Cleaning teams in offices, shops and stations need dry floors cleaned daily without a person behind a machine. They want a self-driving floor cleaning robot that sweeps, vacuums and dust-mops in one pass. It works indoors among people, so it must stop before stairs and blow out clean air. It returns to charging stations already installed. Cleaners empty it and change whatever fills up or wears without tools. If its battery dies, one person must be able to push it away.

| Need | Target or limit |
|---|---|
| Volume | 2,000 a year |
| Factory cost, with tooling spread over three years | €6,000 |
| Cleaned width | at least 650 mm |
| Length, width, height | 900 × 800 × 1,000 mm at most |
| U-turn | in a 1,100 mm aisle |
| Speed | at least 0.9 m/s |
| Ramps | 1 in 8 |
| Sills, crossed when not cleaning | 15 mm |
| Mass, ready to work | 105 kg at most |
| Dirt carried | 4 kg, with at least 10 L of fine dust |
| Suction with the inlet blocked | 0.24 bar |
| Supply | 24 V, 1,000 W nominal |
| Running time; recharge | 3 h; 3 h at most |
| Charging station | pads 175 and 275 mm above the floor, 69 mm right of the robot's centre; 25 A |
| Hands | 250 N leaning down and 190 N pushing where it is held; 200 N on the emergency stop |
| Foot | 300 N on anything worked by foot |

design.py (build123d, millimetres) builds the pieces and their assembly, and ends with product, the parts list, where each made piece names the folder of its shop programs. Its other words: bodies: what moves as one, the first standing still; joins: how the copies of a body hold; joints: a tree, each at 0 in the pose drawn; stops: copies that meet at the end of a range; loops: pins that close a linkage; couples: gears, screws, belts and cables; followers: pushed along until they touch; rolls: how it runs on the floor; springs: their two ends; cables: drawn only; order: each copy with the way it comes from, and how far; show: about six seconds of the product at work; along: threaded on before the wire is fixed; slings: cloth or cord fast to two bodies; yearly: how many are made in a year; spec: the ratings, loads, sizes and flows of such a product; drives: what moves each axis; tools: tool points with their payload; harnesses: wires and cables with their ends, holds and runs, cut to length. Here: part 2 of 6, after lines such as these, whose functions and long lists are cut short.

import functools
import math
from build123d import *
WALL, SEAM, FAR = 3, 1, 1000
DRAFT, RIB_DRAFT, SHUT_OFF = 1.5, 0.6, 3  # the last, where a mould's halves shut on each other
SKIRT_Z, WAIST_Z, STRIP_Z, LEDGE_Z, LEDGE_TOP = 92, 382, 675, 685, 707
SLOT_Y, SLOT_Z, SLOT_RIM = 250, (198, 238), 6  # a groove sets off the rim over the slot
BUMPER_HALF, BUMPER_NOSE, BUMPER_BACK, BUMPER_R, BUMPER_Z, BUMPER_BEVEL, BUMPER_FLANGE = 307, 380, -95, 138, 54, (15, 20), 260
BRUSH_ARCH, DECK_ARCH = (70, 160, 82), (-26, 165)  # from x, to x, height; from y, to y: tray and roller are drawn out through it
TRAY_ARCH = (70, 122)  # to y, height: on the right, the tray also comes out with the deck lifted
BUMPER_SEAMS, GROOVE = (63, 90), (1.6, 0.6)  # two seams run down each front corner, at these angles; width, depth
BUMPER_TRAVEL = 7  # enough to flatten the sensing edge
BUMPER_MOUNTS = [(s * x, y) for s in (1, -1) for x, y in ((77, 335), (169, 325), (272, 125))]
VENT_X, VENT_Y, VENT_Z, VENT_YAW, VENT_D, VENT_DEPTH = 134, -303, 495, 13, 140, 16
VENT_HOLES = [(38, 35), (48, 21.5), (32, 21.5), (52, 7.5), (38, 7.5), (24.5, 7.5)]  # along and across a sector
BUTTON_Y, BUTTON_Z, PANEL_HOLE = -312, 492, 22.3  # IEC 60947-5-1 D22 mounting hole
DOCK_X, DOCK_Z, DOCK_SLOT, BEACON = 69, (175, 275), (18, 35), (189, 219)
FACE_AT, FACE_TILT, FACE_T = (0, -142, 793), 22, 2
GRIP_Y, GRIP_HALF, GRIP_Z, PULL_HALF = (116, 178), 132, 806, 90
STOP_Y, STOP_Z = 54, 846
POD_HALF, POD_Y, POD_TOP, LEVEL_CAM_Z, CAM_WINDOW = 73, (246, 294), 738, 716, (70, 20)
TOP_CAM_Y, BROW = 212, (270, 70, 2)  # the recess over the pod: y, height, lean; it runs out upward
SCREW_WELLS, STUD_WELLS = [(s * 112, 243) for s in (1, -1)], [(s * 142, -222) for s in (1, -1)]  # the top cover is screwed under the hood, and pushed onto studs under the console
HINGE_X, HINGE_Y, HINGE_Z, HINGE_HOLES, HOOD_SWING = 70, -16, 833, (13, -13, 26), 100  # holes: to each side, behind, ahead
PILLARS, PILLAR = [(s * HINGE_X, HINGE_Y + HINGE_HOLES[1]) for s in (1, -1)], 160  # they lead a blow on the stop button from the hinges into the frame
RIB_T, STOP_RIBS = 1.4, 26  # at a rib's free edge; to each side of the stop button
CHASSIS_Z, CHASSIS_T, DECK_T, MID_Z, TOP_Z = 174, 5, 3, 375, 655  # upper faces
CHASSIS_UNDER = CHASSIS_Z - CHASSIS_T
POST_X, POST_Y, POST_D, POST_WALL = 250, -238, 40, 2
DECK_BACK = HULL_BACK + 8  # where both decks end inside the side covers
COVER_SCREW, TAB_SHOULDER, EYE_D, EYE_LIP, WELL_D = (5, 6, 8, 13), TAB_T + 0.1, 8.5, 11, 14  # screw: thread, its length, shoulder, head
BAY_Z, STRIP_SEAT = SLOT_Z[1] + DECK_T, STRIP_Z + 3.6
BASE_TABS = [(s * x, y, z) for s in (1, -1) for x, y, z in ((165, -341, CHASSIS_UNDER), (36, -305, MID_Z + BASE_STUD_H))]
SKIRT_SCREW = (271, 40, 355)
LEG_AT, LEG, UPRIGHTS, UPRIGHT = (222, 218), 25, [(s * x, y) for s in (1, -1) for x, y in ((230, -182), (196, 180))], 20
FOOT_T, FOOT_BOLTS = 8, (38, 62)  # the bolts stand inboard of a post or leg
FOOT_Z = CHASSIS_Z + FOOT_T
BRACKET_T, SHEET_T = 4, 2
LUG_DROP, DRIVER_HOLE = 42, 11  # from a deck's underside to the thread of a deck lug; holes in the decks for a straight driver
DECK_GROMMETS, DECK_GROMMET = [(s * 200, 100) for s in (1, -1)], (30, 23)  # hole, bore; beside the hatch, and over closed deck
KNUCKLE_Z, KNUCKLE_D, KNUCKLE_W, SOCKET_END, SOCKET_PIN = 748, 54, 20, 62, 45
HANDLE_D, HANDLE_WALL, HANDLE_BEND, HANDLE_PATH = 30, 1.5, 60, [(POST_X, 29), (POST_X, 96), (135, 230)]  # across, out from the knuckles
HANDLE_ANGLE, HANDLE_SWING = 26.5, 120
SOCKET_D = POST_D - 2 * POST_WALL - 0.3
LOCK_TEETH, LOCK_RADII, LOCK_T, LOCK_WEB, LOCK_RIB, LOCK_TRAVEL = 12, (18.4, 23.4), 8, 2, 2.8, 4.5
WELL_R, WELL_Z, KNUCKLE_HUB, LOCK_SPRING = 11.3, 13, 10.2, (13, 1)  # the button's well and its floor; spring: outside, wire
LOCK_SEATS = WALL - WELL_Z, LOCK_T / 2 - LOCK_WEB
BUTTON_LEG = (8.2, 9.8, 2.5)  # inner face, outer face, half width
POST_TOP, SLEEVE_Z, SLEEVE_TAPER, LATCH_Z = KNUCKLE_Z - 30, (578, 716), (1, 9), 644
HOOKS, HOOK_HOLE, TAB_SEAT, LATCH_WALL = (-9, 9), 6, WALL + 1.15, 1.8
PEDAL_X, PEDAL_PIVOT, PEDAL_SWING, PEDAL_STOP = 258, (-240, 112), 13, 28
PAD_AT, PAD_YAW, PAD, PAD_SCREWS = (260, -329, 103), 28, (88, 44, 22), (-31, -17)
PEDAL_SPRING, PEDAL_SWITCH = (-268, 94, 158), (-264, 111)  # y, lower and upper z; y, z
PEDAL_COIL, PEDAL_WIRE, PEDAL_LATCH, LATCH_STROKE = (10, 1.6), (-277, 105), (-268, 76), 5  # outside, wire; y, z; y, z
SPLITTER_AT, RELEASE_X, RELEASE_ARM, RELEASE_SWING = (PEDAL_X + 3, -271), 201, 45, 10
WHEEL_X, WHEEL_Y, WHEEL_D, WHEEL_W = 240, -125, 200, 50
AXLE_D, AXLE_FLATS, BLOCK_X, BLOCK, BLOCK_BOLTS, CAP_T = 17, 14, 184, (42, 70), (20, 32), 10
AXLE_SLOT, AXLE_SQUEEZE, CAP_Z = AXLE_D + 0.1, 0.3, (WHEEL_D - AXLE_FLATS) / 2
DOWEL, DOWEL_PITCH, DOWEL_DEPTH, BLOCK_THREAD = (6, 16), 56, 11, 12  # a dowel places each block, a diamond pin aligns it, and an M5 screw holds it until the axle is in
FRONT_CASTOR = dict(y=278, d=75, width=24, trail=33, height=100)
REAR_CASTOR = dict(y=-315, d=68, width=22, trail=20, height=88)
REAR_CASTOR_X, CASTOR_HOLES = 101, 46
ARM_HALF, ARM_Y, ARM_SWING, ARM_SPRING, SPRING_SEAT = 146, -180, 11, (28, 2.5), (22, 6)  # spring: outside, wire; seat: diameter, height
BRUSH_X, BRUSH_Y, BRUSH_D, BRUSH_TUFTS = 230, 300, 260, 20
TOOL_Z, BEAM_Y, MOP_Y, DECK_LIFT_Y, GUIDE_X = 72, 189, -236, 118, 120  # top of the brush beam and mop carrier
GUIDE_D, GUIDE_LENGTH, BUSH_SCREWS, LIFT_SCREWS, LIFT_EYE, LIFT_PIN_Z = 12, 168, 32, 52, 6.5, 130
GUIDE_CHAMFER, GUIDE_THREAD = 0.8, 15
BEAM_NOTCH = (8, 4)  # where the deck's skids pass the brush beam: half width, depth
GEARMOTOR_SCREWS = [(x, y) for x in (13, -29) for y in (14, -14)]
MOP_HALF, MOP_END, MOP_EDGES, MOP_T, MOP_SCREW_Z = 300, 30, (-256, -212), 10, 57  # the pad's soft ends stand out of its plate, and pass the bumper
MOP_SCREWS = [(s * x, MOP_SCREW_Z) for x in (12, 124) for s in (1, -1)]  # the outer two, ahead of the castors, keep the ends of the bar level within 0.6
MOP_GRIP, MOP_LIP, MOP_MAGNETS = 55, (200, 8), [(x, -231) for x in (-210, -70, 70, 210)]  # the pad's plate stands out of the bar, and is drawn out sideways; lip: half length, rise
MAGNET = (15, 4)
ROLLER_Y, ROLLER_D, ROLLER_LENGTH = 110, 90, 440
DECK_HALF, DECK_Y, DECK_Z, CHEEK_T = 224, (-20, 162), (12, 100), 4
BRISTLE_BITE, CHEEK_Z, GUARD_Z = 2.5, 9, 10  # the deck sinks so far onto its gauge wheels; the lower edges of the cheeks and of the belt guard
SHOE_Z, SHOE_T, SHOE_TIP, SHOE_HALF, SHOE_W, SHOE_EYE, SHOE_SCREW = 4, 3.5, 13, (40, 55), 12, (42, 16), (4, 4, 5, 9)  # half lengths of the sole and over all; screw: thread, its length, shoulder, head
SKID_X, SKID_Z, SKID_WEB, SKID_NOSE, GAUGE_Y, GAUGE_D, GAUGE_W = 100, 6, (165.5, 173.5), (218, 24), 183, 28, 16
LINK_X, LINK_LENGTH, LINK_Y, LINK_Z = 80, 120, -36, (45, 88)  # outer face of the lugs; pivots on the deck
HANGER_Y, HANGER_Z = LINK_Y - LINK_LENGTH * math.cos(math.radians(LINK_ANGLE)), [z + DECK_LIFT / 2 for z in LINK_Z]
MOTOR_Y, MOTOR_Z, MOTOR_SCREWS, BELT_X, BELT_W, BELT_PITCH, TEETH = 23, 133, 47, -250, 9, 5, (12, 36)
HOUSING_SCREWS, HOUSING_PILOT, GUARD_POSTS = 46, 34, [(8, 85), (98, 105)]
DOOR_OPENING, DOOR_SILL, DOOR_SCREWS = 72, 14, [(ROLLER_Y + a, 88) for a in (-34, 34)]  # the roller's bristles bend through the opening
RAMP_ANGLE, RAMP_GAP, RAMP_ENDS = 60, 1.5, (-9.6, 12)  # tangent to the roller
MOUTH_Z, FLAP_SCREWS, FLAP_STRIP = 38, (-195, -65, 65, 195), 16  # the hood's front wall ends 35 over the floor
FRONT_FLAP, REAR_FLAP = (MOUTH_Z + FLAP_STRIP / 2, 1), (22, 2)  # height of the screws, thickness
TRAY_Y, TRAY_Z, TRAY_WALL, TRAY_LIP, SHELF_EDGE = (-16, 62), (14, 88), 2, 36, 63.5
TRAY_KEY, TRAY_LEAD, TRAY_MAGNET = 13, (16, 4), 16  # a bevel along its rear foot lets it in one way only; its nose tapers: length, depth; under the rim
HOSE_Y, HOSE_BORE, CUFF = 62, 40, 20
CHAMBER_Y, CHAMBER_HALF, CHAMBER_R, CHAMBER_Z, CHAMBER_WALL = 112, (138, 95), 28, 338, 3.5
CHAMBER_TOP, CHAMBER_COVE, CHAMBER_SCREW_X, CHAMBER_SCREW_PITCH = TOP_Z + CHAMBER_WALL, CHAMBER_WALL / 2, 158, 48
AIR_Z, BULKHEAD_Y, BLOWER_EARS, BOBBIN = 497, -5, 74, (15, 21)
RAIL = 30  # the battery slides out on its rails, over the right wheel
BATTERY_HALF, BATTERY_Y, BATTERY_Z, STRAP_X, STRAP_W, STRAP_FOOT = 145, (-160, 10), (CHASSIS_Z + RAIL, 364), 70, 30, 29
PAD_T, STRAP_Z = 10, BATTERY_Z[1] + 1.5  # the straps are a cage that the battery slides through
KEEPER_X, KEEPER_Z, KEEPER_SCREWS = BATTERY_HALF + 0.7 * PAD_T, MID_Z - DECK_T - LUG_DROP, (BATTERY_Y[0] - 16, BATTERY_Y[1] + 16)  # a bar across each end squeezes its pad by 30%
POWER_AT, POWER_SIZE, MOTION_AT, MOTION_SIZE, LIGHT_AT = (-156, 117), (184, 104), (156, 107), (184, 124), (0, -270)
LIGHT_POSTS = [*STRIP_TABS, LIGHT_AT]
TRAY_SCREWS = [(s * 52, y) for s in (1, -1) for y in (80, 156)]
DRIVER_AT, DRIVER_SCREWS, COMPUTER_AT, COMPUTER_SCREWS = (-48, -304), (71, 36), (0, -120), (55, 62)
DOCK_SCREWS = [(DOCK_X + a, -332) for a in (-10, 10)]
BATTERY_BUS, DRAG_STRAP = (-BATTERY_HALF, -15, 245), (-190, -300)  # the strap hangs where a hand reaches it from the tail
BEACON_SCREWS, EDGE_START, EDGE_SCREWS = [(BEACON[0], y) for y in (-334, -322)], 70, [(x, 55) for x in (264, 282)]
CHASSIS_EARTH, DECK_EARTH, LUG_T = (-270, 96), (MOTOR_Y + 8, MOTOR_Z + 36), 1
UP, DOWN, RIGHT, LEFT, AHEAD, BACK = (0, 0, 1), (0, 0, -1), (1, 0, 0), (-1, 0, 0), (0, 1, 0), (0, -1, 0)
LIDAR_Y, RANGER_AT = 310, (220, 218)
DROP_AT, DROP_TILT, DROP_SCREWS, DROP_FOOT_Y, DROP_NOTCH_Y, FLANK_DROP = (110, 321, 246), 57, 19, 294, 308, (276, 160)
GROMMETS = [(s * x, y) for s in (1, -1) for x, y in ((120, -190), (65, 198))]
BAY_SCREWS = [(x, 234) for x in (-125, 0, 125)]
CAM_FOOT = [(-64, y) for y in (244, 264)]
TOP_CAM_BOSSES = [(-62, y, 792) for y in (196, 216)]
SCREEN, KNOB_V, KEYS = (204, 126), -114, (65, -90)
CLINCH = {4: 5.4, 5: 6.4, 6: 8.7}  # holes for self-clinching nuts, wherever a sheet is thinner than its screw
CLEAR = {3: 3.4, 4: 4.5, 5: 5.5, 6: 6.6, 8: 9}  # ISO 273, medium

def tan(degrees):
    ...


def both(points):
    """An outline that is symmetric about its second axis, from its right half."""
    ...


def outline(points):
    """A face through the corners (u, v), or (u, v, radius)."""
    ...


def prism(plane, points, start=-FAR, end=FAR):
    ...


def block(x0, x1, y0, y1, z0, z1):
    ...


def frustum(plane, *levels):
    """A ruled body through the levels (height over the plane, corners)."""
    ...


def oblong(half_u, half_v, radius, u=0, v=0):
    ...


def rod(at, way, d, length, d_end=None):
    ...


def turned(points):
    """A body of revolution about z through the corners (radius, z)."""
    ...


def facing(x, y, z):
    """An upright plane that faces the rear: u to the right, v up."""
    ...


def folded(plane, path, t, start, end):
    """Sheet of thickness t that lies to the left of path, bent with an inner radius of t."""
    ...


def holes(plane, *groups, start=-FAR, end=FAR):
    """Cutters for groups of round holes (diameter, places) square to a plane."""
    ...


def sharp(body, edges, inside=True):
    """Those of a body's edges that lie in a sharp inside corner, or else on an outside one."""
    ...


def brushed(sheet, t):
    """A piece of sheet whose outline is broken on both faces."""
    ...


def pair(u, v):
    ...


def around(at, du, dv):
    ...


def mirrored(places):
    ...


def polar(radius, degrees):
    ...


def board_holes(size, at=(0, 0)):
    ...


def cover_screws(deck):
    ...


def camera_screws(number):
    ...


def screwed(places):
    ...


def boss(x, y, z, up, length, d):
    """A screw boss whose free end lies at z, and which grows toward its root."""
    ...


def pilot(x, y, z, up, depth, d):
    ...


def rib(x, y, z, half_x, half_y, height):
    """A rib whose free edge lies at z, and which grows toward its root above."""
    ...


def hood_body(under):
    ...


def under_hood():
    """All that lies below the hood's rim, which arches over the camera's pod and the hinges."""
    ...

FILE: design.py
def make_hood():
    bosses = [(s * HINGE_X + a * HINGE_HOLES[0], HINGE_Y + HINGE_HOLES[2], HINGE_Z) for s in (1, -1) for a in (1, -1)] + TOP_CAM_BOSSES
    with BuildPart() as hood:
        add(hood_body(0))
        add(under_hood(), mode=Mode.SUBTRACT)
        add(hood_body(WALL), mode=Mode.SUBTRACT)
        add([boss(*at, 1, 60, 8.4) & hood_body(WALL / 2) for at in bosses])
        back, front = HINGE_Y + HINGE_HOLES[2], GRIP_Y[0] - WALL / 2
        ribs = [rib(0, back, HINGE_Z + 1, HINGE_X + HINGE_HOLES[0], RIB_T / 2, 40), *[rib(s * STOP_RIBS, (back + front) / 2, HINGE_Z - 7, RIB_T / 2, (front - back) / 2, 48) for s in (1, -1)]]
        add([web & hood_body(WALL / 2) for web in ribs])
        add([pilot(*at, 1, 60, 3.5) & hood_body(WALL) for at in bosses], mode=Mode.SUBTRACT)
        with BuildSketch(Plane.XY.offset(780)):
            with Locations((0, STOP_Y)):
                Circle(PANEL_HOLE / 2)
            with Locations((0, TOP_CAM_Y)):
                SlotOverall(*CAM_WINDOW)
            with Locations(*[(s * PULL_HALF, sum(GRIP_Y) / 2) for s in (1, -1)]):
                Circle(2.75)
        extrude(amount=100, mode=Mode.SUBTRACT)
    return hood.part


@functools.cache
def bumper_body(under):
    def plan(g):
        return both([(BUMPER_HALF - g, BUMPER_BACK + g, 12 - g / 2), (BUMPER_HALF - g, BUMPER_NOSE - g, BUMPER_R - g)])
    top = SLOT_Z[0]
    return frustum(Plane.XY, (BUMPER_Z - 10, plan(under)), (top - BUMPER_BEVEL[1] - under / 3, plan(under + 2)), (top - under, plan(under / 2 + 2 + BUMPER_BEVEL[0])))


def under_bumper():
    """All that lies below the bumper's rim, which arches over the side brushes and the roller deck."""
    xa, xb, top = BRUSH_ARCH
    low, (ya, yb) = BUMPER_Z, DECK_ARCH
    from_front = prism(Plane.XZ, both([(xa, low, 80), (xb, top, 60), (FAR, top), (FAR, -50)]), -FAR, -BUMPER_NOSE + BUMPER_R - 20)
    from_side = prism(Plane.YZ, [(-FAR, -50), (-FAR, low), (ya - 14, low, 10), (ya, SKIRT_Z, 6), (yb, SKIRT_Z, 40), (yb + 40, top, 40),
                                 (BUMPER_NOSE - BUMPER_R + 20, top), (BUMPER_NOSE - BUMPER_R + 20, -50)])
    end, high = TRAY_ARCH
    return from_front + from_side + prism(Plane.YZ, [(ya - 8, low), (ya + 2, high, 6), (end, high, 6), (end + 30, low)], 0, FAR)


def bumper_opening():
    def plan(g):
        room = BUMPER_TRAVEL + g
        return both([(284 + g, -200), (284 + g, 95 + g, 4), (BUMPER_FLANGE + g, 95 + g, 4), (BUMPER_FLANGE + g, SLOT_Y + room, 4), (30 + room, SLOT_Y + room, 4), (30 + room, LIDAR_Y + 30 + room, 4)])
    return frustum(Plane.XY, *[(z, plan((SLOT_Z[0] - z) * tan(SHUT_OFF))) for z in (40, 210)])


def bumper_seam(side, angle):
    """A V groove down a front corner and over its bevel."""
    (width, depth), top, (x, y) = GROOVE, SLOT_Z[0], polar(1, angle)
    corner = Plane((side * (BUMPER_HALF - BUMPER_R), BUMPER_NOSE - BUMPER_R, 0), (side * x, y, 0), UP)
    levels = (BUMPER_Z - 10, BUMPER_R), (top - BUMPER_BEVEL[1], BUMPER_R - 2), (top, BUMPER_R - 2 - BUMPER_BEVEL[0])
    return frustum(corner, *[(z, [(r - depth, 0), (r + depth, -width), (r + depth, width)]) for z, r in levels])


def make_bumper():
    with BuildPart() as bumper:
        add(bumper_body(0))
        add(under_bumper(), mode=Mode.SUBTRACT)
        add(bumper_body(WALL), mode=Mode.SUBTRACT)
        add(bumper_opening(), mode=Mode.SUBTRACT)
        add([bumper_seam(side, angle) for side in (1, -1) for angle in BUMPER_SEAMS], mode=Mode.SUBTRACT)
        with Locations(*[(x, y, SLOT_Z[0]) for x, y in BUMPER_MOUNTS]):
            Hole(EYE_D / 2, 5)
    return bumper.part


# ---- Fittings on the outside
def sector_pocket(grow, z):
    """One of a vent's three lens-shaped fields."""
    with BuildSketch(Plane.XY.offset(z)) as sketch:
        add(outline([(5 - 1.15 * grow, 0, 56 + grow), (55 - 1.15 * grow, -50 * tan(57)), (80, 0), (55 - 1.15 * grow, 50 * tan(57))]))
        Circle(59 + grow, mode=Mode.INTERSECT)
        fillet([v for v in sketch.vertices() if abs(v.Y) > 40], 3 + grow)
    return sketch.sketch.face().outer_wire()


def vent_body(under):
    radius = VENT_D / 2 - under
    with BuildPart() as body:
        add(turned([(0, -under), (radius - 0.3, -under, 2.8 - under), (radius, -VENT_DEPTH - under), (0, -VENT_DEPTH - under)]))
        with PolarLocations(0, 3, 180):
            add(Solid.make_loft([sector_pocket(under - 0.5, -3.5 - under), sector_pocket(under + 0.5, 1)], ruled=True), mode=Mode.SUBTRACT)
    return body.part


def vent_windows():
    """Over each barb, for the steel that forms it; three of its sides shut on the core."""
    def plan(height):
        lean = height * tan(SHUT_OFF)
        return both([(6.5 + lean, 66.35 - lean), (6.5 + lean, 67.9 + height * tan(RIB_DRAFT))])
    return [frustum(Plane.XY.offset(-12.1), *[(height, plan(height)) for height in (0, 13)]).rotate(Axis.Z, 90 + 120 * k) for k in range(3)]


def make_vent():
    with BuildPart() as vent:
        add(vent_body(0))
        add(vent_body(2.2), mode=Mode.SUBTRACT)
        with PolarLocations(0, 3, 180):
            add(prism(Plane.XZ, [(68.2, -12.1), (66.6, -12.1), (66.6, -13), (67.5, -15.8), (68.2, -15.8)], -5, 5))  # barbs
            add(holes(Plane.XY, (8, [(u, s * v) for u, v in VENT_HOLES for s in (1, -1)]), start=-9, end=1), mode=Mode.SUBTRACT)
        add(vent_windows(), mode=Mode.SUBTRACT)
    return vent.part


def make_console_glass():
    with BuildPart() as glass:
        with BuildSketch() as sketch:
            add(outline(both([(191, -200), (191, -22, 42), (124, 81, 30)])))
            with Locations((0, 171)):
                Circle(320, mode=Mode.INTERSECT)
            fillet(sketch.vertices().group_by(Axis.Y)[0], 62)
            RectangleRounded(*SCREEN, 1, mode=Mode.SUBTRACT)
        extrude(amount=FACE_T)
        add(holes(Plane.XY, (PANEL_HOLE, [(0, KNOB_V)]), (16.2, pair(*KEYS))), mode=Mode.SUBTRACT)
    return glass.part


def knuckle_bore():
    return rod((17, 0, 0), (1, 0, 0), HANDLE_D - 0.1, 90, HANDLE_D - 0.1 + 180 * tan(RIB_DRAFT))


def knuckle_cup(under):
    radius, floor = KNUCKLE_D / 2 - under, WELL_Z - under
    return turned([(0, 0.3 - under), (radius, 0.3 - under), (radius - 0.4, KNUCKLE_W - under, 4.5 - under), (WELL_R + 0.1 + under, KNUCKLE_W - under), (WELL_R + under, floor), (0, floor)])


def knuckle_stop():
    """A flange on the rim, whose ends meet the other half's socket at both ends of the swing."""
    middle, half = 90 + HANDLE_ANGLE + HANDLE_SWING / 2, HANDLE_SWING / 2
    apex = Vector(polar(-(SOCKET_D / 2 + 0.02) / math.sin(math.radians(half)), middle))
    swept = prism(Plane.XY, [(p.X, p.Y) for p in (apex, *[apex + polar(90, middle + a) for a in (-half, 0, half)])], -1, 5)
    return rod((0, 0, 0.3), UP, KNUCKLE_D + 7, WALL, KNUCKLE_D + 6.8) - swept


def knuckle_moulding():
    """Half of a handle joint. Its socket takes the handle inside or goes into a post; nine ribs, tied to wall and roof, take the lock's teeth."""
    pitch, seat, (inner, outer, half) = 360 / LOCK_TEETH, LOCK_T / 2, BUTTON_LEG
    with BuildPart() as knuckle:
        add(rod((16, 0, 0), (1, 0, 0), SOCKET_D, SOCKET_END))
        add(prism(Plane.XZ, [(0, -20), (SOCKET_END - 0.4, -20), (SOCKET_END, 0), (SOCKET_END - 0.4, 20), (0, 20)], -20, 20), mode=Mode.INTERSECT)
        add(rod((0, 0, 0.3), (0, 0, -1), KNUCKLE_D + 1, 25, KNUCKLE_D + 2), mode=Mode.SUBTRACT)
        add([knuckle_cup(0), knuckle_stop()])
        add([knuckle_cup(WALL), knuckle_bore()], mode=Mode.SUBTRACT)
        with PolarLocations(0, 9, (90 + HANDLE_ANGLE) / 2, 9 * pitch):
            add(rib(LOCK_RADII[0] + 3.4, 0, 0.3, 3, LOCK_RIB / 2, KNUCKLE_W - 2.5))
        add([boss(0, 0, 0, 1, WELL_Z - 1, KNUCKLE_HUB), turned([(WELL_R + 0.5, seat), (WELL_R + 2.5, seat), (WELL_R + 2.6, WELL_Z - 1), (WELL_R + 0.4, WELL_Z - 1)])])  # the hub, and the lock's seat
        add([block(s * (inner - 0.7), s * (outer + 0.2), -half - 0.3, half + 0.3, seat, KNUCKLE_W) for s in (1, -1)], mode=Mode.SUBTRACT)
        add(rod((0, 0, 0), UP, 6.1, WELL_Z, 6.35), mode=Mode.SUBTRACT)
    return knuckle.part


def make_knuckle():
    with BuildPart() as knuckle:
        add(knuckle_moulding())
        with Locations((SOCKET_PIN, 0)):
            Hole(2.5)
    return knuckle.part


def lock_outline():
    root, tip = LOCK_RADII
    with BuildSketch() as sketch:
        Circle(tip)
        with PolarLocations(tip, LOCK_TEETH):
            RectangleRounded(2 * (tip - root), LOCK_RIB + 0.3, 0.5, mode=Mode.SUBTRACT)
        fillet([v for v in sketch.vertices() if Vector(v).length > tip - 0.1], 0.4)
    return sketch.face()


LOCK_BORE, LOCK_RECESS = KNUCKLE_HUB + 0.5, 2 * WELL_R + 6


def make_handle_lock():
    """z is outward; the recess takes the spring."""
    with BuildPart() as lock:
        extrude(lock_outline(), amount=LOCK_T / 2, both=True)
        add(rod((0, 0, LOCK_SEATS[1]), DOWN, LOCK_RECESS, LOCK_T), mode=Mode.SUBTRACT)
        Hole(LOCK_BORE / 2)
    return lock.part


def button_body(under):
    radius = WELL_R - 0.3 - under
    return turned([(0, -under), (radius, -under), (radius - 0.15, 7.6 - under, 2.5 - under), (0, 7.6 - under)])


def make_knuckle_cap():
    """The release button. Its two legs snap through the floor of the knuckle's well, and stand on the lock."""
    inner, outer, half = BUTTON_LEG
    foot, catch = LOCK_T / 2 - WELL_Z - LOCK_TRAVEL, -LOCK_TRAVEL - WALL
    with BuildPart() as cap:
        add(button_body(0))
        add(button_body(1.6), mode=Mode.SUBTRACT)
        leg = prism(Plane.XZ, [(inner, foot), (outer, foot), (outer, catch - 3.5), (outer + 0.7, catch - 0.5), (outer + 0.7, catch), (outer, catch), (outer, 6.4), (inner - 0.1, 6.4), (inner, 0)], -5, 5)
        with PolarLocations(0, 2):
            add(leg & prism(Plane.YZ, both([(half, foot), (half, 0), (half + 0.1, 7)]), 0, 20))
    return cap.part


def make_handle():
    """In its own plane: x across, y out from the knuckles."""
    with BuildPart() as handle:
        with BuildLine() as path:
            FilletPolyline(*both(HANDLE_PATH), radius=HANDLE_BEND)
        with BuildSketch(Plane((*HANDLE_PATH[0], 0), z_dir=(0, 1, 0))):
            Circle(HANDLE_D / 2)
            Circle(HANDLE_D / 2 - HANDLE_WALL, mode=Mode.SUBTRACT)
        sweep(path=path.line)
        add(holes(Plane.YZ, (5, [(SOCKET_PIN, 0)])), mode=Mode.SUBTRACT)
    return handle.part


def make_post():
    """Stands on its foot; z as in the product."""
    with BuildPart() as post:
        with BuildSketch(Plane.XY.offset(FOOT_Z)):
            Circle(POST_D / 2)
            Circle(POST_D / 2 - POST_WALL, mode=Mode.SUBTRACT)
        extrude(amount=POST_TOP - FOOT_Z)
        add(holes(Plane.YZ, (5, [(0, KNUCKLE_Z - SOCKET_PIN)])) + holes(Plane.YZ, (HOOK_HOLE, [(0, LATCH_Z + a) for a in HOOKS]), start=0), mode=Mode.SUBTRACT)
    return post.part


def sleeve_body(under, past=0):
    half = POST_D / 2 + 0.2 + WALL - under
    return frustum(Plane.XY, *[(z, oblong(*[half + (z - SLEEVE_Z[0]) * tan(RIB_DRAFT)] * 2, 13 - under)) for z in (SLEEVE_Z[0] - past, SLEEVE_Z[1] + past)])


def sleeve_moulding():
    with BuildPart() as sleeve:
        add(sleeve_body(0))
        foot = sleeve.faces().sort_by(Axis.Z)[0]
        chamfer(foot.edges(), *SLEEVE_TAPER, reference=foot)
        add(sleeve_body(WALL, 1), mode=Mode.SUBTRACT)
    return sleeve.part


def make_post_sleeve():
    with BuildPart() as sleeve:
        add(sleeve_moulding())
        add(holes(Plane.YZ, (HOOK_HOLE + 1.5, [(0, LATCH_Z + a) for a in HOOKS]), (4, [(0, LATCH_Z)]), (HOOK_HOLE, [(0, KNUCKLE_Z - SOCKET_PIN)]), start=0), mode=Mode.SUBTRACT)
    return sleeve.part


def latch_ramp(under):
    return prism(Plane.XZ, [(-30, -12), (40, -12), (40, 1 - under), (24, 3 - under), (-10, 14 - under, 8 - under), (-30, 8 - under)], -20, 20)


def latch_body(under):
    return frustum(Plane.XY, *[(z, oblong(20 - g - under, 10 - g - under, 5 - under, u=4)) for z, g in ((-under / 4, 0), (16, 1))]) & latch_ramp(under)


def make_latch_tab():
    """Its two hooks snap into the post, and its peg locks the sleeve; x is up in the product, z out."""
    catch, grow = -TAB_SEAT - POST_WALL - 0.3, 15 * tan(RIB_DRAFT)
    with BuildPart() as tab:
        add(latch_body(0))
        add(latch_body(LATCH_WALL), mode=Mode.SUBTRACT)
        fillet(sharp(tab.part, tab.edges()), LATCH_WALL / 2)
        hook = prism(Plane.XZ, [(0.9, catch - 2.5), (2.1, catch - 2.5), (3.4, catch - 0.4), (3.4, catch), (2.5, catch), (2.5, 0), (3.45, 0), (3.45 + grow, 15), (0.8 - grow, 15)], -2, 2)
        hook &= prism(Plane.YZ, both([(1.4, -10), (1.5 + grow, 16)]), 0, 5)
        add([hook.rotate(Axis.Z, 180 * (x < 0)).translate((x, 0, 0)) & latch_ramp(0.9) for x in HOOKS])
        add(boss(0, 0, -3.6, 1, 19, 3.75) & latch_ramp(0.9))
    return tab.part


def pad_body(under):
    with BuildPart() as body:
        add(frustum(Plane.XY, *[(z, oblong(PAD[0] / 2 - g - under, PAD[1] / 2 - g - under, 15 - g - under)) for z, g in ((-under, 0), (PAD[2] - under, 1.5))]))
        fillet(body.faces().sort_by(Axis.Z)[-1].edges(), 9 - under)
    return body.part


def make_pedal_pad():
    with BuildPart() as pad:
        add(pad_body(0))
        add(pad_body(WALL), mode=Mode.SUBTRACT)
        add([boss(x, 0, 0, 1, PAD[2] - 2, 8.4) for x in PAD_SCREWS])
        add([prism(Plane.XZ, [(x - 0.7, 0), (x + 0.7, 0), (x + 0.95, PAD[2]), (x - 0.95, PAD[2])], -30, 30) & pad_body(WALL / 2) for x in (-2, 20)])
        add([pilot(x, 0, 0, 1, PAD[2] - WALL, 3.6) for x in PAD_SCREWS], mode=Mode.SUBTRACT)
    return pad.part


def pad_screws():
    return [(PAD_AT[0] + polar(r, PAD_YAW)[0], PAD_AT[1] + polar(r, PAD_YAW)[1]) for r in PAD_SCREWS]


def stop_slot(pivot, radius, swing):
    """For the stop screw that stands over a pivot."""
    rest, end = (Vector(pivot) + polar(radius, 90 - angle) for angle in (0, swing))
    with BuildSketch() as sketch:
        SlotCenterPoint((rest + end) / 2, end + (rest - end).normalized() * 0.25, 8.55)
    return Solid.extrude(Plane.YZ.offset(-FAR) * sketch.face(), (2 * FAR, 0, 0))


def make_pedal_lever():
    (y, z), x, top = PEDAL_PIVOT, PEDAL_X + BRACKET_T / 2, PAD_AT[2]
    with BuildPart() as lever:
        add(prism(Plane.YZ, [(y - 16, 66, 10), (y + 11, z - 8, 10), (y + 16, z + 40, 6), (y - 15, z + 40, 6), (y - 15, z + 3, 3), (-280, z + 3, 3), (-288, 90, 3), (-322, 90), (-322, 66)], x - BRACKET_T, x))
        add(folded(Plane.XZ, [(x, 66), (x, top), (224, top)], BRACKET_T, 322, 350))
        add(stop_slot(PEDAL_PIVOT, PEDAL_STOP, PEDAL_SWING), mode=Mode.SUBTRACT)
        add(holes(Plane.YZ, (10, [PEDAL_PIVOT]), (4, [PEDAL_SPRING[:2], PEDAL_WIRE]), (8, [PEDAL_LATCH])) + holes(Plane.XY, (4.5, pad_screws())), mode=Mode.SUBTRACT)
    return lever.part


def make_pedal_hanger():
    (y, z), x = PEDAL_PIVOT, PEDAL_X - BRACKET_T / 2 - 1
    latched = Vector(y, z) + (Vector(PEDAL_LATCH) - (y, z)).rotate(Axis.Z, PEDAL_SWING)
    with BuildPart() as hanger:
        add(prism(Plane.YZ, [(y + 11, z - 14, 5), (y + 11, CHASSIS_UNDER), (-276, CHASSIS_UNDER), (-276, z - 11, 5), (y - 17, z - 11, 3), (y - 17, 82, 3), (-275, 82, 3), (-275, 64, 5), (y - 8, 64, 5)], x - BRACKET_T, x))
        add(holes(Plane.YZ, (6, [(y, z), (y, z + PEDAL_STOP)]), (4, [PEDAL_SPRING[::2]]), (8, [PEDAL_SWITCH]), (CLEAR[4], [tuple(latched)])), mode=Mode.SUBTRACT)
    return hanger.part


# ---- Chassis and upper frame
def foot_bolts():
    return [(s * (x - a), y) for s in (1, -1) for x, y in ((POST_X, POST_Y), LEG_AT) for a in FOOT_BOLTS]


def axle_bolts():
    return [p for s in (1, -1) for p in around((s * BLOCK_X, WHEEL_Y), BLOCK_BOLTS[0] / 2, BLOCK_BOLTS[1] / 2)]


DOWELS, DIAMOND_PINS = (pair(BLOCK_X, WHEEL_Y + a * DOWEL_PITCH / 2) for a in (1, -1))
ADJUSTERS = pair(RELEASE_X, WHEEL_Y - RELEASE_ARM)
LIFTS = [(0, BEAM_Y), (0, MOP_Y), (0, DECK_LIFT_Y)]
GUIDES = pair(GUIDE_X, BEAM_Y) + pair(GUIDE_X, MOP_Y)
STRAP_SCREWS = [(s * STRAP_X, y) for s in (1, -1) for y in (BATTERY_Y[0] - 18, BATTERY_Y[1] + 18)]
CHASSIS_INSET = 15  # from the bumper's face


def make_chassis():
    side, nose = BUMPER_HALF - CHASSIS_INSET, BUMPER_NOSE - CHASSIS_INSET
    arch = WHEEL_X - WHEEL_W / 2 - 5
    with BuildPart() as chassis:
        with BuildSketch(Plane.XY.offset(CHASSIS_UNDER)):
            add(outline(both([(170, -353, 20), (222, -340, 10), (222, -279, 6), (273, -279, 6), (273, WHEEL_Y - 82, 4), (arch, WHEEL_Y - 82, 8), (arch, WHEEL_Y + 82, 8), (side, WHEEL_Y + 82, 6), (side, nose, BUMPER_R - CHASSIS_INSET)])))
            add(outline(oblong(62, 37, 6, -208, MOTOR_Y)), mode=Mode.SUBTRACT)  # the roller motor rises through it
            add(outline(oblong(21, 16, 4, DOCK_X, -360)), mode=Mode.SUBTRACT)
            add(outline(oblong(58, 45, 15, 0, -70)), mode=Mode.SUBTRACT)
        extrude(amount=CHASSIS_T)
        add(holes(Plane.XY, (CLEAR[8], axle_bolts()), (26, LIFTS), (14, GUIDES), (60, [(0, HOSE_Y)]), (40, GROMMETS), (CLEAR[5], pair(20, LIDAR_Y + 15) + pair(BLOCK_X, WHEEL_Y)),
                  (DOWEL[0], DOWELS + DIAMOND_PINS), (8, [SPLITTER_AT, *ADJUSTERS])), mode=Mode.SUBTRACT)
        add(holes(Plane.XY, (10.5, foot_bolts()), (5, [*(p for at in LIFTS for p in around(at, LIFT_SCREWS / 2, 0)), *STRAP_SCREWS, *BUMPER_MOUNTS, *BAY_SCREWS, *DOCK_SCREWS, *screwed(BASE_TABS)]),
                  (4, [*(p for at in GUIDES for p in around(at, BUSH_SCREWS / 2, 0)), *TRAY_SCREWS, *around(DRIVER_AT, *DRIVER_SCREWS), *[(x, y + s * DROP_SCREWS) for x, y in pair(*FLANK_DROP) for s in (1, -1)], DRAG_STRAP, *BEACON_SCREWS, *EDGE_SCREWS, CHASSIS_EARTH, (0, REAR_CASTOR["y"])])), mode=Mode.SUBTRACT)
    return chassis.part


def drop_screws():
    return [p for at in pair(DROP_AT[0], DROP_FOOT_Y) for p in around(at, DROP_SCREWS, 0)]


def drop_plane(x):
    """Under a front drop sensor's flange; it looks along -z."""
    return Plane((x, *DROP_AT[1:]), LEFT, (0, *polar(1, 90 + DROP_TILT)))


def make_drop_bracket():
    """Screwed under the scanner bay's roof; it holds a sensor up in the roof's notch."""
    sole = SLOT_Z[1] - DECK_T
    knee, top = DROP_AT[1] - (DROP_AT[2] - sole) / tan(DROP_TILT), Vector(DROP_AT[1:]) + polar(9, DROP_TILT)
    with BuildPart() as bracket:
        add(folded(Plane.YZ, [(DROP_FOOT_Y - 8, sole), (knee, sole), (top.X, top.Y)], DECK_T, -DROP_SCREWS - 6, DROP_SCREWS + 6))
        add(holes(drop_plane(0), (4, pair(DROP_SCREWS, 0)), start=0, end=DECK_T) + holes(Plane.XY, (4, pair(DROP_SCREWS, DROP_FOOT_Y))), mode=Mode.SUBTRACT)
    return bracket.part


def castor_screws(castor, *places):
    return [p for x in places for p in around((x, castor["y"]), CASTOR_HOLES / 2, CASTOR_HOLES / 2)]


def castor_channel(castor, half, top, *places):
    z = castor["height"]
    channel = folded(facing(0, castor["y"], 0), [(-half, top), (-half, z), (half, z), (half, top)], BRACKET_T, -33, 33)
    return channel - holes(Plane.XY, (CLINCH[6], castor_screws(castor, *places)))


def make_front_bridge():
    with BuildPart() as bridge:
        add(castor_channel(FRONT_CASTOR, 48, CHASSIS_UNDER, 0))
    return bridge.part


def make_castor_arm():
    """Its sides arch forward over the mop to their pivots."""
    back, front = REAR_CASTOR["y"] - 33, REAR_CASTOR["y"] + 33
    pivot, stop = (Vector(ARM_Y, z) for z in HANGER_Z)
    side = [(back, 106), (-240, 106, 20), (ARM_Y - 12, pivot.Y - 13, 10), (ARM_Y + 13, pivot.Y - 13, 10), (ARM_Y + 13, stop.Y + 15, 10), (-230, 132, 30), (back + 16, 132, 10), (back, 112)]
    with BuildPart() as arm:
        add(castor_channel(REAR_CASTOR, ARM_HALF, 112, REAR_CASTOR_X, -REAR_CASTOR_X))
        add([prism(Plane.YZ, side, *sorted((s * ARM_HALF, s * (ARM_HALF - BRACKET_T)))) for s in (1, -1)])
        add(stop_slot(pivot, (stop - pivot).length, -ARM_SWING), mode=Mode.SUBTRACT)
        add(holes(Plane.YZ, (10, [tuple(pivot)])) + holes(Plane.XY, (4, [(0, (back + front) / 2)])), mode=Mode.SUBTRACT)
    return arm.part


def blind_hole(d, depth, drill):
    """Reamed or tapped to this depth under z = 0, and drilled 3 deeper."""
    return turned([(0, 0), (d / 2, 0), (d / 2, -depth), (drill / 2, -depth), (drill / 2, -depth - 3), (0, -depth - 3 - drill / 2 * tan(20))])


def make_axle_block():
    """Hangs under the chassis; its origin is on the wheel's axis. It ends short of the lower flat, so that the cap squeezes the shaft."""
    low = AXLE_SQUEEZE - AXLE_FLATS / 2
    with BuildPart() as part:
        add(block(-BLOCK[0] / 2, BLOCK[0] / 2, -BLOCK[1] / 2, BLOCK[1] / 2, low, CHASSIS_UNDER - WHEEL_D / 2))
        Box(BLOCK[0], AXLE_SLOT, AXLE_FLATS, mode=Mode.SUBTRACT)
        chamfer([e for e in part.edges().filter_by(Axis.X).group_by(Axis.Z)[0] if abs(e.center().Y) < AXLE_D], 0.5)
        add(holes(Plane.XY, (CLEAR[8], around((0, 0), BLOCK_BOLTS[0] / 2, BLOCK_BOLTS[1] / 2))), mode=Mode.SUBTRACT)
        with Locations((0, 0, CHASSIS_UNDER - WHEEL_D / 2)):
            add(blind_hole(5, BLOCK_THREAD, 4.2), mode=Mode.SUBTRACT)
            with GridLocations(0, DOWEL_PITCH, 1, 2):
                add(blind_hole(DOWEL[0], DOWEL_DEPTH, DOWEL[0] - 0.2), mode=Mode.SUBTRACT)
    return part.part


def make_axle_cap():
    with BuildPart() as cap:
        with BuildSketch():
            RectangleRounded(*BLOCK, 4)
        extrude(amount=-CAP_T)
        with GridLocations(*BLOCK_BOLTS, 2, 2):
            Hole(4)
    return cap.part


def make_foot():
    with BuildPart() as foot:
        add(prism(Plane.XY, oblong(50, 25, 6, u=-27), 0, FOOT_T))
        add(holes(Plane.XY, (CLEAR[8], [(0, 0), *[(-a, 0) for a in FOOT_BOLTS]])), mode=Mode.SUBTRACT)
    return foot.part


def square_tube(size, length):
    with BuildPart() as tube:
        with BuildSketch():
            RectangleRounded(size, size, 4)
            RectangleRounded(size - 4, size - 4, 2, mode=Mode.SUBTRACT)
        extrude(amount=length)
    return tube.part


LEG_LENGTH, UPRIGHT_LENGTH = MID_Z - DECK_T - FOOT_Z, TOP_Z - DECK_T - MID_Z


def make_leg():
    return square_tube(LEG, LEG_LENGTH)


def make_upright():
    return square_tube(UPRIGHT, UPRIGHT_LENGTH)


def chamber_plan(grow):
    return oblong(CHAMBER_HALF[0] + grow, CHAMBER_HALF[1] + grow, CHAMBER_R + grow, v=CHAMBER_Y)


def make_mid_deck():
    with BuildPart() as deck:
        with BuildSketch(Plane.XY.offset(MID_Z)):
            add(outline(both([(110, -314, 200), (190, -294, 30), (208, POST_Y - 16, 4), (POST_X, POST_Y - 16), (POST_X, POST_Y + 16), (206, POST_Y + 16, 7), (206, DECK_BACK, 7), (274, DECK_BACK, 10), (272, 60, 300), (263, 200, 200), (238, 282, 60), (178, 326, 80), (60, 340, 300)])))
            with Locations(*pair(POST_X, POST_Y)):
                Circle(POST_D / 2 + 0.1, mode=Mode.SUBTRACT)
            for window in (chamber_plan(6), oblong(140, 116, 30, v=-166), oblong(125, 32, 15, v=274), oblong(22, 16, 12, 197, 136), oblong(22, 16, 12, -197, 136), oblong(24, 27, 15, -190, 32)):
                add(outline(window), mode=Mode.SUBTRACT)
        extrude(amount=-DECK_T)
        add(holes(Plane.XY, (CLINCH[5], MID_NUTS), (7, UPRIGHTS), (DRIVER_HOLE, foot_bolts())), mode=Mode.SUBTRACT)
    return deck.part


BULKHEAD_SCREWS = [(x, BULKHEAD_Y - 22) for x in (-180, 180)]
CHAMBER_SCREWS = around((0, CHAMBER_Y), CHAMBER_SCREW_X, CHAMBER_SCREW_PITCH)
MID_NUTS = cover_screws(MID_Z) + BULKHEAD_SCREWS
TOP_NUTS = {5: cover_screws(TOP_Z) + SCREW_WELLS + STUD_WELLS + PILLARS + CHAMBER_SCREWS + pair(CHAMBER_SCREW_X, CHAMBER_Y), 4: around(COMPUTER_AT, *COMPUTER_SCREWS) + CAM_FOOT}


def make_skirt_lug():
    _, y, z = SKIRT_SCREW
    with BuildPart() as lug:
        add(prism(Plane.YZ, [(y - 11, z - 11, 6), (y + 11, z - 11, 6), (y + 16, MID_Z - DECK_T), (y - 16, MID_Z - DECK_T)], -CHASSIS_T / 2, CHASSIS_T / 2))
        add(holes(Plane.YZ, (5, [(y, z)])), mode=Mode.SUBTRACT)
    return lug.part


def make_deck_lug():
    """Hangs under a deck, with its thread on the z axis and its seat at z = 0."""
    with BuildPart() as lug:
        add(prism(Plane.XY, both([(10, -10, 6), (13, LUG_DROP)]), -FOOT_T, 0))
        Hole(3)
    return lug.part

def make_top_deck():
    with BuildPart() as deck:
        with BuildSketch(Plane.XY.offset(TOP_Z)):
            add(outline(both([(110, -299, 200), (148, -292, 6), (148, -256, 4), (204, -256, 15), (204, DECK_BACK, 4), (250, DECK_BACK, 10), (247, 30, 300), (231, 190, 150), (205, 255, 50), (165, 285, 60), (88, 302, 100), (50, 302, 3), (50, 234, 3)])))
            for window in (chamber_plan(13), oblong(8, 8, 3, 0, 4), oblong(42, 62, 15, 155, -105), oblong(42, 62, 15, -155, -105)):
                add(outline(window), mode=Mode.SUBTRACT)
        extrude(amount=-DECK_T)
        add(holes(Plane.XY, *[(CLINCH[d], places) for d, places in TOP_NUTS.items()], (7.1, LIGHT_POSTS), (DECK_GROMMET[0], DECK_GROMMETS),
                  (DRIVER_HOLE, foot_bolts() + BULKHEAD_SCREWS)), mode=Mode.SUBTRACT)
    return deck.part


def scanner_bay_sheet():
    """Back wall and roof of the slot through which the scanner looks."""
    half = BUMPER_FLANGE - BUMPER_TRAVEL
    with BuildPart() as bay:
        add(folded(Plane.YZ, [(SLOT_Y - 26, CHASSIS_Z), (SLOT_Y, CHASSIS_Z), (SLOT_Y, SLOT_Z[1]), (400, SLOT_Z[1])], DECK_T, -half, half))
        add(prism(Plane.XY, both([(half, 0), (half, 272, 40), (240, 313, 40), (185, 340, 100), (80, 352, 300)])), mode=Mode.INTERSECT)
        add([block(s * 140, s * FAR, 0, FAR, 0, CHASSIS_Z + 10) for s in (1, -1)], mode=Mode.SUBTRACT)
        with BuildSketch(facing(0, SLOT_Y + 1, 0)):
            with Locations((0, 203)):
                RectangleRounded(54, 26, 4)
        extrude(amount=DECK_T + 2, mode=Mode.SUBTRACT)
        add(holes(Plane.XZ, (18, pair(*RANGER_AT)), (CLEAR[3], ranger_screws())), mode=Mode.SUBTRACT)
        add([prism(Plane.XY, oblong(DROP_SCREWS + 8, 40, 3, x, y + 40)) for x, y in pair(DROP_AT[0], DROP_NOTCH_Y)], mode=Mode.SUBTRACT)
        add(holes(Plane.XY, (CLEAR[5], BAY_SCREWS), (CLEAR[4], drop_screws()), (CLINCH[5], cover_screws(BAY_Z))), mode=Mode.SUBTRACT)
    return bay.part


def make_scanner_bay():
    return brushed(scanner_bay_sheet(), DECK_T)


def ranger_screws():
    return [p for at in pair(*RANGER_AT) for p in around(at, 22, 0)]


def make_battery_strap():
    (y0, y1), top = BATTERY_Y, STRAP_Z
    with BuildPart() as strap:
        add(folded(Plane.YZ, [(y0 - STRAP_FOOT, CHASSIS_Z), (y0 - 1, CHASSIS_Z), (y0 - 1, top), (y1 + 1, top), (y1 + 1, CHASSIS_Z), (y1 + STRAP_FOOT, CHASSIS_Z)], SHEET_T, -STRAP_W / 2, STRAP_W / 2))
        add(holes(Plane.XY, (CLEAR[5], [(0, y) for _, y in STRAP_SCREWS[:2]])), mode=Mode.SUBTRACT)
    return strap.part


def make_battery_pad():
    with BuildPart() as pad:
        with BuildSketch():
            RectangleRounded(STRAP_W, BATTERY_Y[1] - BATTERY_Y[0] - 10, 3)
        extrude(amount=PAD_T)
    return pad.part


def make_battery_keeper():
    half = (KEEPER_SCREWS[1] - KEEPER_SCREWS[0]) / 2
    with BuildPart() as keeper:
        add(prism(Plane.XY, oblong(half + 11, 20, 6), 0, CHASSIS_T))
        with GridLocations(2 * half, 0, 2, 1):
            Hole(CLEAR[6] / 2)
    return keeper.part


def make_battery_rail():
    return square_tube(RAIL, 2 * BATTERY_HALF)


def make_board_tray():
    with BuildPart() as tray:
        add(prism(Plane.XY, [(-254, 62, 4), (-40, 62, 4), (-40, 143, 8), (40, 143, 8), (40, 42, 4), (254, 42, 4), (254, 170, 4), (-254, 170, 4)], CHASSIS_Z, CHASSIS_Z + SHEET_T))
        add(holes(Plane.XY, (CLEAR[4], TRAY_SCREWS), (4.2, board_holes(POWER_SIZE, POWER_AT) + board_holes(MOTION_SIZE, MOTION_AT))), mode=Mode.SUBTRACT)
    return tray.part


def make_camera_bracket():
    """Carries the level and the slanted camera by their ends."""
    with BuildPart() as bracket:
        add(folded(Plane.XZ, [(-74, TOP_Z), (-45, TOP_Z), (-45, 700)], SHEET_T, -272, -236))
        add(prism(Plane.YZ, [(258, 665), (276, 665, 1.5), (276, 637, 3), (292, 637, 3), (303, 650, 3), (303, 662, 3), (284, 690, 5), (284, 729, 3), (258, 729, 3)], -47, -45))
        add(holes(Plane.YZ, (CLEAR[3], camera_screws(0) + camera_screws(1))) + holes(Plane.XY, (CLEAR[4], CAM_FOOT)), mode=Mode.SUBTRACT)
    return bracket.part


def make_top_camera_bracket():
    z = TOP_CAM_BOSSES[0][2] - SHEET_T
    with BuildPart() as bracket:
        add(folded(Plane.XZ, [(-71, z), (-45, z), (-45, 813)], SHEET_T, -223, -189))
        add(holes(Plane.YZ, (CLEAR[3], camera_screws(2))) + holes(Plane.XY, (CLEAR[4], TOP_CAM_BOSSES)), mode=Mode.SUBTRACT)
        add(prism(Plane.YZ, [(208, 814), (224, 805), (224, 814)]), mode=Mode.SUBTRACT)
    return bracket.part


# ---- Side brushes and mop
def gearmotor_screws():
    return [(s * (BRUSH_X + x), BRUSH_Y + y) for s in (1, -1) for x, y in GEARMOTOR_SCREWS]


def brush_beam_sheet():
    back, (wide, deep) = BEAM_Y - 13, BEAM_NOTCH
    notch = [(SKID_X - u, back + v, 4) for u, v in both([(wide + deep, 0), (wide, deep)])]
    with BuildPart() as beam:
        add(prism(Plane.XY, [*(half := [*notch, (180, back, 20), (BRUSH_X + 23, BRUSH_Y - 40, 20), (BRUSH_X + 23, BRUSH_Y + 23, 10), (BRUSH_X - 42, BRUSH_Y + 23, 10), (105, BEAM_Y + 13, 20)]), *mirrored(half)[::-1]], TOOL_Z - BRACKET_T, TOOL_Z))
        add(holes(Plane.XY, (CLEAR[6], [LIFTS[0], *GUIDES[:2]]), (14, pair(BRUSH_X, BRUSH_Y)), (CLEAR[4], gearmotor_screws())), mode=Mode.SUBTRACT)
    return beam.part


def make_brush_beam():
    return brushed(brush_beam_sheet(), BRACKET_T)


def make_guide_rod():
    with BuildPart() as guide:
        Cylinder(GUIDE_D / 2, GUIDE_LENGTH, align=(Align.CENTER, Align.CENTER, Align.MIN))
        chamfer(guide.edges().filter_by(GeomType.CIRCLE), GUIDE_CHAMFER)
        add(turned([(0, 0), (3, 0), (3, GUIDE_THREAD), (2.5, GUIDE_THREAD), (2.5, GUIDE_THREAD + 4), (0, GUIDE_THREAD + 5.5)]), mode=Mode.SUBTRACT)
    return guide.part


def make_mop_carrier():
    back = MOP_EDGES[0] + SHEET_T
    with BuildPart() as carrier:
        add(folded(Plane.YZ, [(MOP_Y + 14, TOOL_Z), (back, TOOL_Z), (back, MOP_SCREW_Z - 11)], DECK_T, -GUIDE_X - 15, GUIDE_X + 15))
        add(holes(Plane.XY, (CLEAR[8], [LIFTS[1]]), (CLEAR[6], GUIDES[2:])) + holes(Plane.XZ, (CLINCH[5], MOP_SCREWS)), mode=Mode.SUBTRACT)
    return carrier.part


def make_mop_bar():
    half, sole = MOP_HALF - MOP_GRIP, MOP_T + SHEET_T
    with BuildPart() as bar:
        add(folded(Plane.YZ, [(MOP_EDGES[0], TOOL_Z), (MOP_EDGES[0], sole), (MOP_EDGES[1], sole)], SHEET_T, -half, half))
        add(prism(Plane.XZ, both([(half, 0), (half, 30, 8), (170, 30, 10), (135, TOOL_Z - 5, 10)])), mode=Mode.INTERSECT)
        add(holes(Plane.XZ, (CLEAR[5], MOP_SCREWS)) + holes(Plane.XY, (MAGNET[0] + 0.2, MOP_MAGNETS)), mode=Mode.SUBTRACT)
    return bar.part


def mop_plate_sheet():
    """Carries the pad, and clings to the bar's magnets. Its lip guides it along the bar, and leads it up over a sill."""
    (back, front), (half, rise) = MOP_EDGES, MOP_LIP
    with BuildPart() as plate:
        add(folded(Plane.YZ, [(back, MOP_T), (front + 3, MOP_T), (front + 3 + rise, MOP_T + rise)], SHEET_T, -MOP_HALF, MOP_HALF))
        add(prism(Plane.XY, both([(MOP_HALF, back, 6), (MOP_HALF, front, 6), (half, front), (half, 0)])), mode=Mode.INTERSECT)
    return plate.part


def make_mop_plate():
    return brushed(mop_plate_sheet(), SHEET_T)


# ---- Roller deck
def flap_screws(z):
    return [(x, z) for x in FLAP_SCREWS]


def make_roller_hood():
    (y0, y1), (z0, z1) = DECK_Y, DECK_Z
    with BuildPart() as hood:
        add(folded(Plane.YZ, [(y1, MOUTH_Z), (y1, z1), (y0, z1), (y0, z0)], SHEET_T, -DECK_HALF, DECK_HALF))
        add(holes(Plane.XY, (HOSE_BORE - 3, [(0, HOSE_Y)])), mode=Mode.SUBTRACT)
        for y, (z, _) in ((y1, FRONT_FLAP), (y0, REAR_FLAP)):
            add(holes(facing(0, y, 0), (CLINCH[4], flap_screws(z)), start=-SHEET_T, end=SHEET_T), mode=Mode.SUBTRACT)
    return hood.part


def housing_holes():
    return (HOUSING_PILOT + 0.2, [(ROLLER_Y, ROLLER_D / 2)]), (4, around((ROLLER_Y, ROLLER_D / 2), HOUSING_SCREWS / 2, 0))


def shoe_screws():
    return around((ROLLER_Y, SHOE_EYE[1]), SHOE_EYE[0], 0)


def make_drive_cheek():
    (y0, y1), z1 = DECK_Y, DECK_Z[1]
    along_belt = math.degrees(math.atan2(MOTOR_Z - ROLLER_D / 2, MOTOR_Y - ROLLER_Y))
    with BuildPart() as cheek:
        with BuildSketch(Plane.YZ.offset(-DECK_HALF)):
            add(outline([(y0, CHEEK_Z, 7), (y1, CHEEK_Z, 7), (y1, z1, 4), (112, z1 + 17, 10), (MOTOR_Y + 34, MOTOR_Z + 1, 8), (MOTOR_Y + 34, MOTOR_Z + 33, 5), (DECK_EARTH[0], DECK_EARTH[1] + 8, 10), (MOTOR_Y - 33, MOTOR_Z + 33, 5), (MOTOR_Y - 33, z1 + 12, 5), (y0, z1, 4)]))
            with Locations(*around((MOTOR_Y, MOTOR_Z), MOTOR_SCREWS / 2, MOTOR_SCREWS / 2)):  # slots to tension the belt
                SlotCenterToCenter(3, CLEAR[4], rotation=along_belt, mode=Mode.SUBTRACT)
            with Locations((MOTOR_Y, MOTOR_Z)):
                SlotCenterToCenter(3, 38.4, rotation=along_belt, mode=Mode.SUBTRACT)  # NEMA 23 pilot
        extrude(amount=-CHEEK_T)
        add(holes(Plane.YZ, *housing_holes(), (4, [*GUARD_POSTS, DECK_EARTH, *shoe_screws()])), mode=Mode.SUBTRACT)
    return cheek.part


def make_tray_cheek():
    """Behind the tray's opening it is only as wide as it is thick, to keep clear of the tyre."""
    back, front, low, high = TRAY_Y[0] - 0.5, TRAY_Y[1] + 0.5, TRAY_Z[0] - 0.3, TRAY_Z[1] + 0.5
    y0, y1, z1 = back - CHEEK_T, DECK_Y[1], DECK_Z[1]
    with BuildPart() as cheek:
        with BuildSketch(Plane.YZ.offset(DECK_HALF)):
            add(outline([(y0, CHEEK_Z, 7), (y1, CHEEK_Z, 7), (y1, z1, 4), (y0, z1, 4)]))
            add(outline([(back + TRAY_KEY, low, 1), (front, low, 1), (front, high, 1), (back, high, 1), (back, low + TRAY_KEY, 1)]), mode=Mode.SUBTRACT)
        extrude(amount=CHEEK_T)
        add(rod((0, ROLLER_Y, ROLLER_D / 2), RIGHT, DOOR_OPENING, FAR) & block(0, FAR, -FAR, FAR, DOOR_SILL, FAR), mode=Mode.SUBTRACT)
        add(holes(Plane.YZ, (4, DOOR_SCREWS + shoe_screws())), mode=Mode.SUBTRACT)
    return cheek.part


def make_deck_skid():
    """Stands on the hood's front wall, over the flap. Its nose lifts the deck onto a sill, and it carries a gauge wheel."""
    wall, (nose, tip), (back, front), seat = DECK_Y[1], SKID_NOSE, SKID_WEB, MOUTH_Z + FLAP_STRIP + 2
    with BuildPart() as skid:
        add(prism(Plane.YZ, [(wall, seat + 38), (wall, seat), (back, seat, 1.5), (back, SKID_Z, 3), (GAUGE_Y + 3, SKID_Z, 10), (nose, tip, 2), (nose, tip + 6, 2), (front + 4, tip + 6, 2), (front, tip + 11, 2), (front, seat + 28, 4)],
                  -BRACKET_T / 2, BRACKET_T / 2))
        add(holes(Plane.YZ, (6, [(GAUGE_Y, GAUGE_D / 2 + BRISTLE_BITE)])), mode=Mode.SUBTRACT)
    return skid.part


def make_roller_door():
    """Carries the idler bearing; it comes off by hand, and the roller follows it."""
    (y0, y1), (z0, z1), corner = (TRAY_Y[1] + 2, DECK_Y[1] - 6), DECK_Z, 20
    with BuildPart() as door:
        add(prism(Plane.YZ, [(y0, z0 + corner, 6), (y0 + corner, z0, 6), (y1 - corner, z0, 6), (y1, z0 + corner, 6), (y1, z1 - 2, 8), (y0, z1 - 2, 8)], DECK_HALF + CHEEK_T, DECK_HALF + 2 * CHEEK_T))
        add(holes(Plane.YZ, *housing_holes(), (CLEAR[4], DOOR_SCREWS)), mode=Mode.SUBTRACT)
    return door.part


def on_ramp(up, out):
    """A place in the side view: up the ramp from where the roller passes it, and out of its face."""
    place = Vector(ROLLER_Y, ROLLER_D / 2) + polar(out - ROLLER_D / 2 - RAMP_GAP, 90 - RAMP_ANGLE) + polar(up, 180 - RAMP_ANGLE)
    return place.X, place.Y


def make_debris_ramp():
    """Leads what the roller throws up over the tray's lip."""
    with BuildPart() as ramp:
        with BuildSketch():
            with Locations((0, sum(RAMP_ENDS) / 2)):
                Rectangle(2 * DECK_HALF, RAMP_ENDS[1] - RAMP_ENDS[0])
        extrude(amount=-SHEET_T)
    return ramp.part


def make_tray_shelf():
    y, z = on_ramp(0, -SHEET_T)
    with BuildPart() as shelf:
        add(folded(Plane.YZ, [(DECK_Y[0] + SHEET_T, DECK_Z[0]), (SHELF_EDGE, DECK_Z[0]), (SHELF_EDGE, z + (y - SHELF_EDGE) * tan(RAMP_ANGLE))], SHEET_T, -DECK_HALF, DECK_HALF))
    return shelf.part


def tray_body(under, past=0):
    (y0, y1), (z0, z1), (lead, taper) = TRAY_Y, TRAY_Z, TRAY_LEAD
    nose, end, key = CHEEK_T - DECK_HALF, CHEEK_T + DECK_HALF, TRAY_KEY + 1.4 * under

    def plan(g):
        side = [(nose + g, taper + 0.8 * g, 5 - under), (nose + lead, g, 10 - under), (end - g, g, 6 - under)]
        return [(x, y0 + v, r) for x, v, r in side] + [(x, y1 - v, r) for x, v, r in side[::-1]]
    with BuildPart() as body:
        add(frustum(Plane.XY, *[(z, plan(under + (z1 - z) * tan(1))) for z in (z0 + under, z1 + past)]))
        split(bisect_by=Plane((0, y0 + key, z0), z_dir=(0, 1, 1)))
        split(bisect_by=Plane((nose + lead + 4, 0, z0 + under), z_dir=(taper, 0, lead)))
        fillet(sharp(body.part, body.edges().filter_by_position(Axis.Z, 0, TRAY_LIP), inside=False), 1.5 * TRAY_WALL - under)
    return body.part


def tray_mouth():
    """The front wall is low, so that the roller throws debris in, and the rim falls toward the nose."""
    nose, top, (lead, taper) = CHEEK_T - DECK_HALF, TRAY_Z[1], TRAY_LEAD
    mouth = prism(Plane.XZ, both([(DECK_HALF - 16, TRAY_LIP, 6), (DECK_HALF - 12, 100)]), -FAR, -TRAY_Y[1] + 8)
    return mouth + prism(Plane.XZ, [(nose - lead, top - 2 * taper), (nose + 2 * lead, top + taper), (nose - lead, top + taper)], -100, 100)


def make_debris_tray():
    top, end = TRAY_Z[1], DECK_HALF + CHEEK_T
    with BuildPart() as tray:
        add(tray_body(0))
        add(frustum(Plane.XY, *[(z, oblong(11 - g, 28 - g, 3, end + 7, sum(TRAY_Y) / 2)) for z, g in ((top - 12, 0.3), (top, 0))]))  # finger grip
        add(frustum(Plane.XY, *[(z, oblong(7.8 - g, 25.7 - g, 1.5, end + 7.9, sum(TRAY_Y) / 2)) for z, g in ((top - 13, 0), (top - TRAY_WALL, 0.3))]), mode=Mode.SUBTRACT)
        fillet(tray.edges(Select.LAST).group_by(Axis.Z)[-1], TRAY_WALL / 2)
        add([tray_body(TRAY_WALL, 1), tray_mouth()], mode=Mode.SUBTRACT)
    return tray.part


def make_hose_spigot():
    with BuildPart() as spigot:
        Cylinder(HOSE_BORE / 2, CUFF + 4, align=(Align.CENTER, Align.CENTER, Align.MIN))
        Hole(HOSE_BORE / 2 - 1.5)
    return spigot.part


def make_link_lug():
    with BuildPart() as lug:
        add(prism(Plane.YZ, [(LINK_Y - 12, LINK_Z[0] - 11, 8), (DECK_Y[0], LINK_Z[0] - 11), (DECK_Y[0], LINK_Z[1] + 10), (LINK_Y - 12, LINK_Z[1] + 10, 8)], -BRACKET_T / 2, BRACKET_T / 2))
        add(holes(Plane.YZ, (6, [(LINK_Y, z) for z in LINK_Z])), mode=Mode.SUBTRACT)
    return lug.part
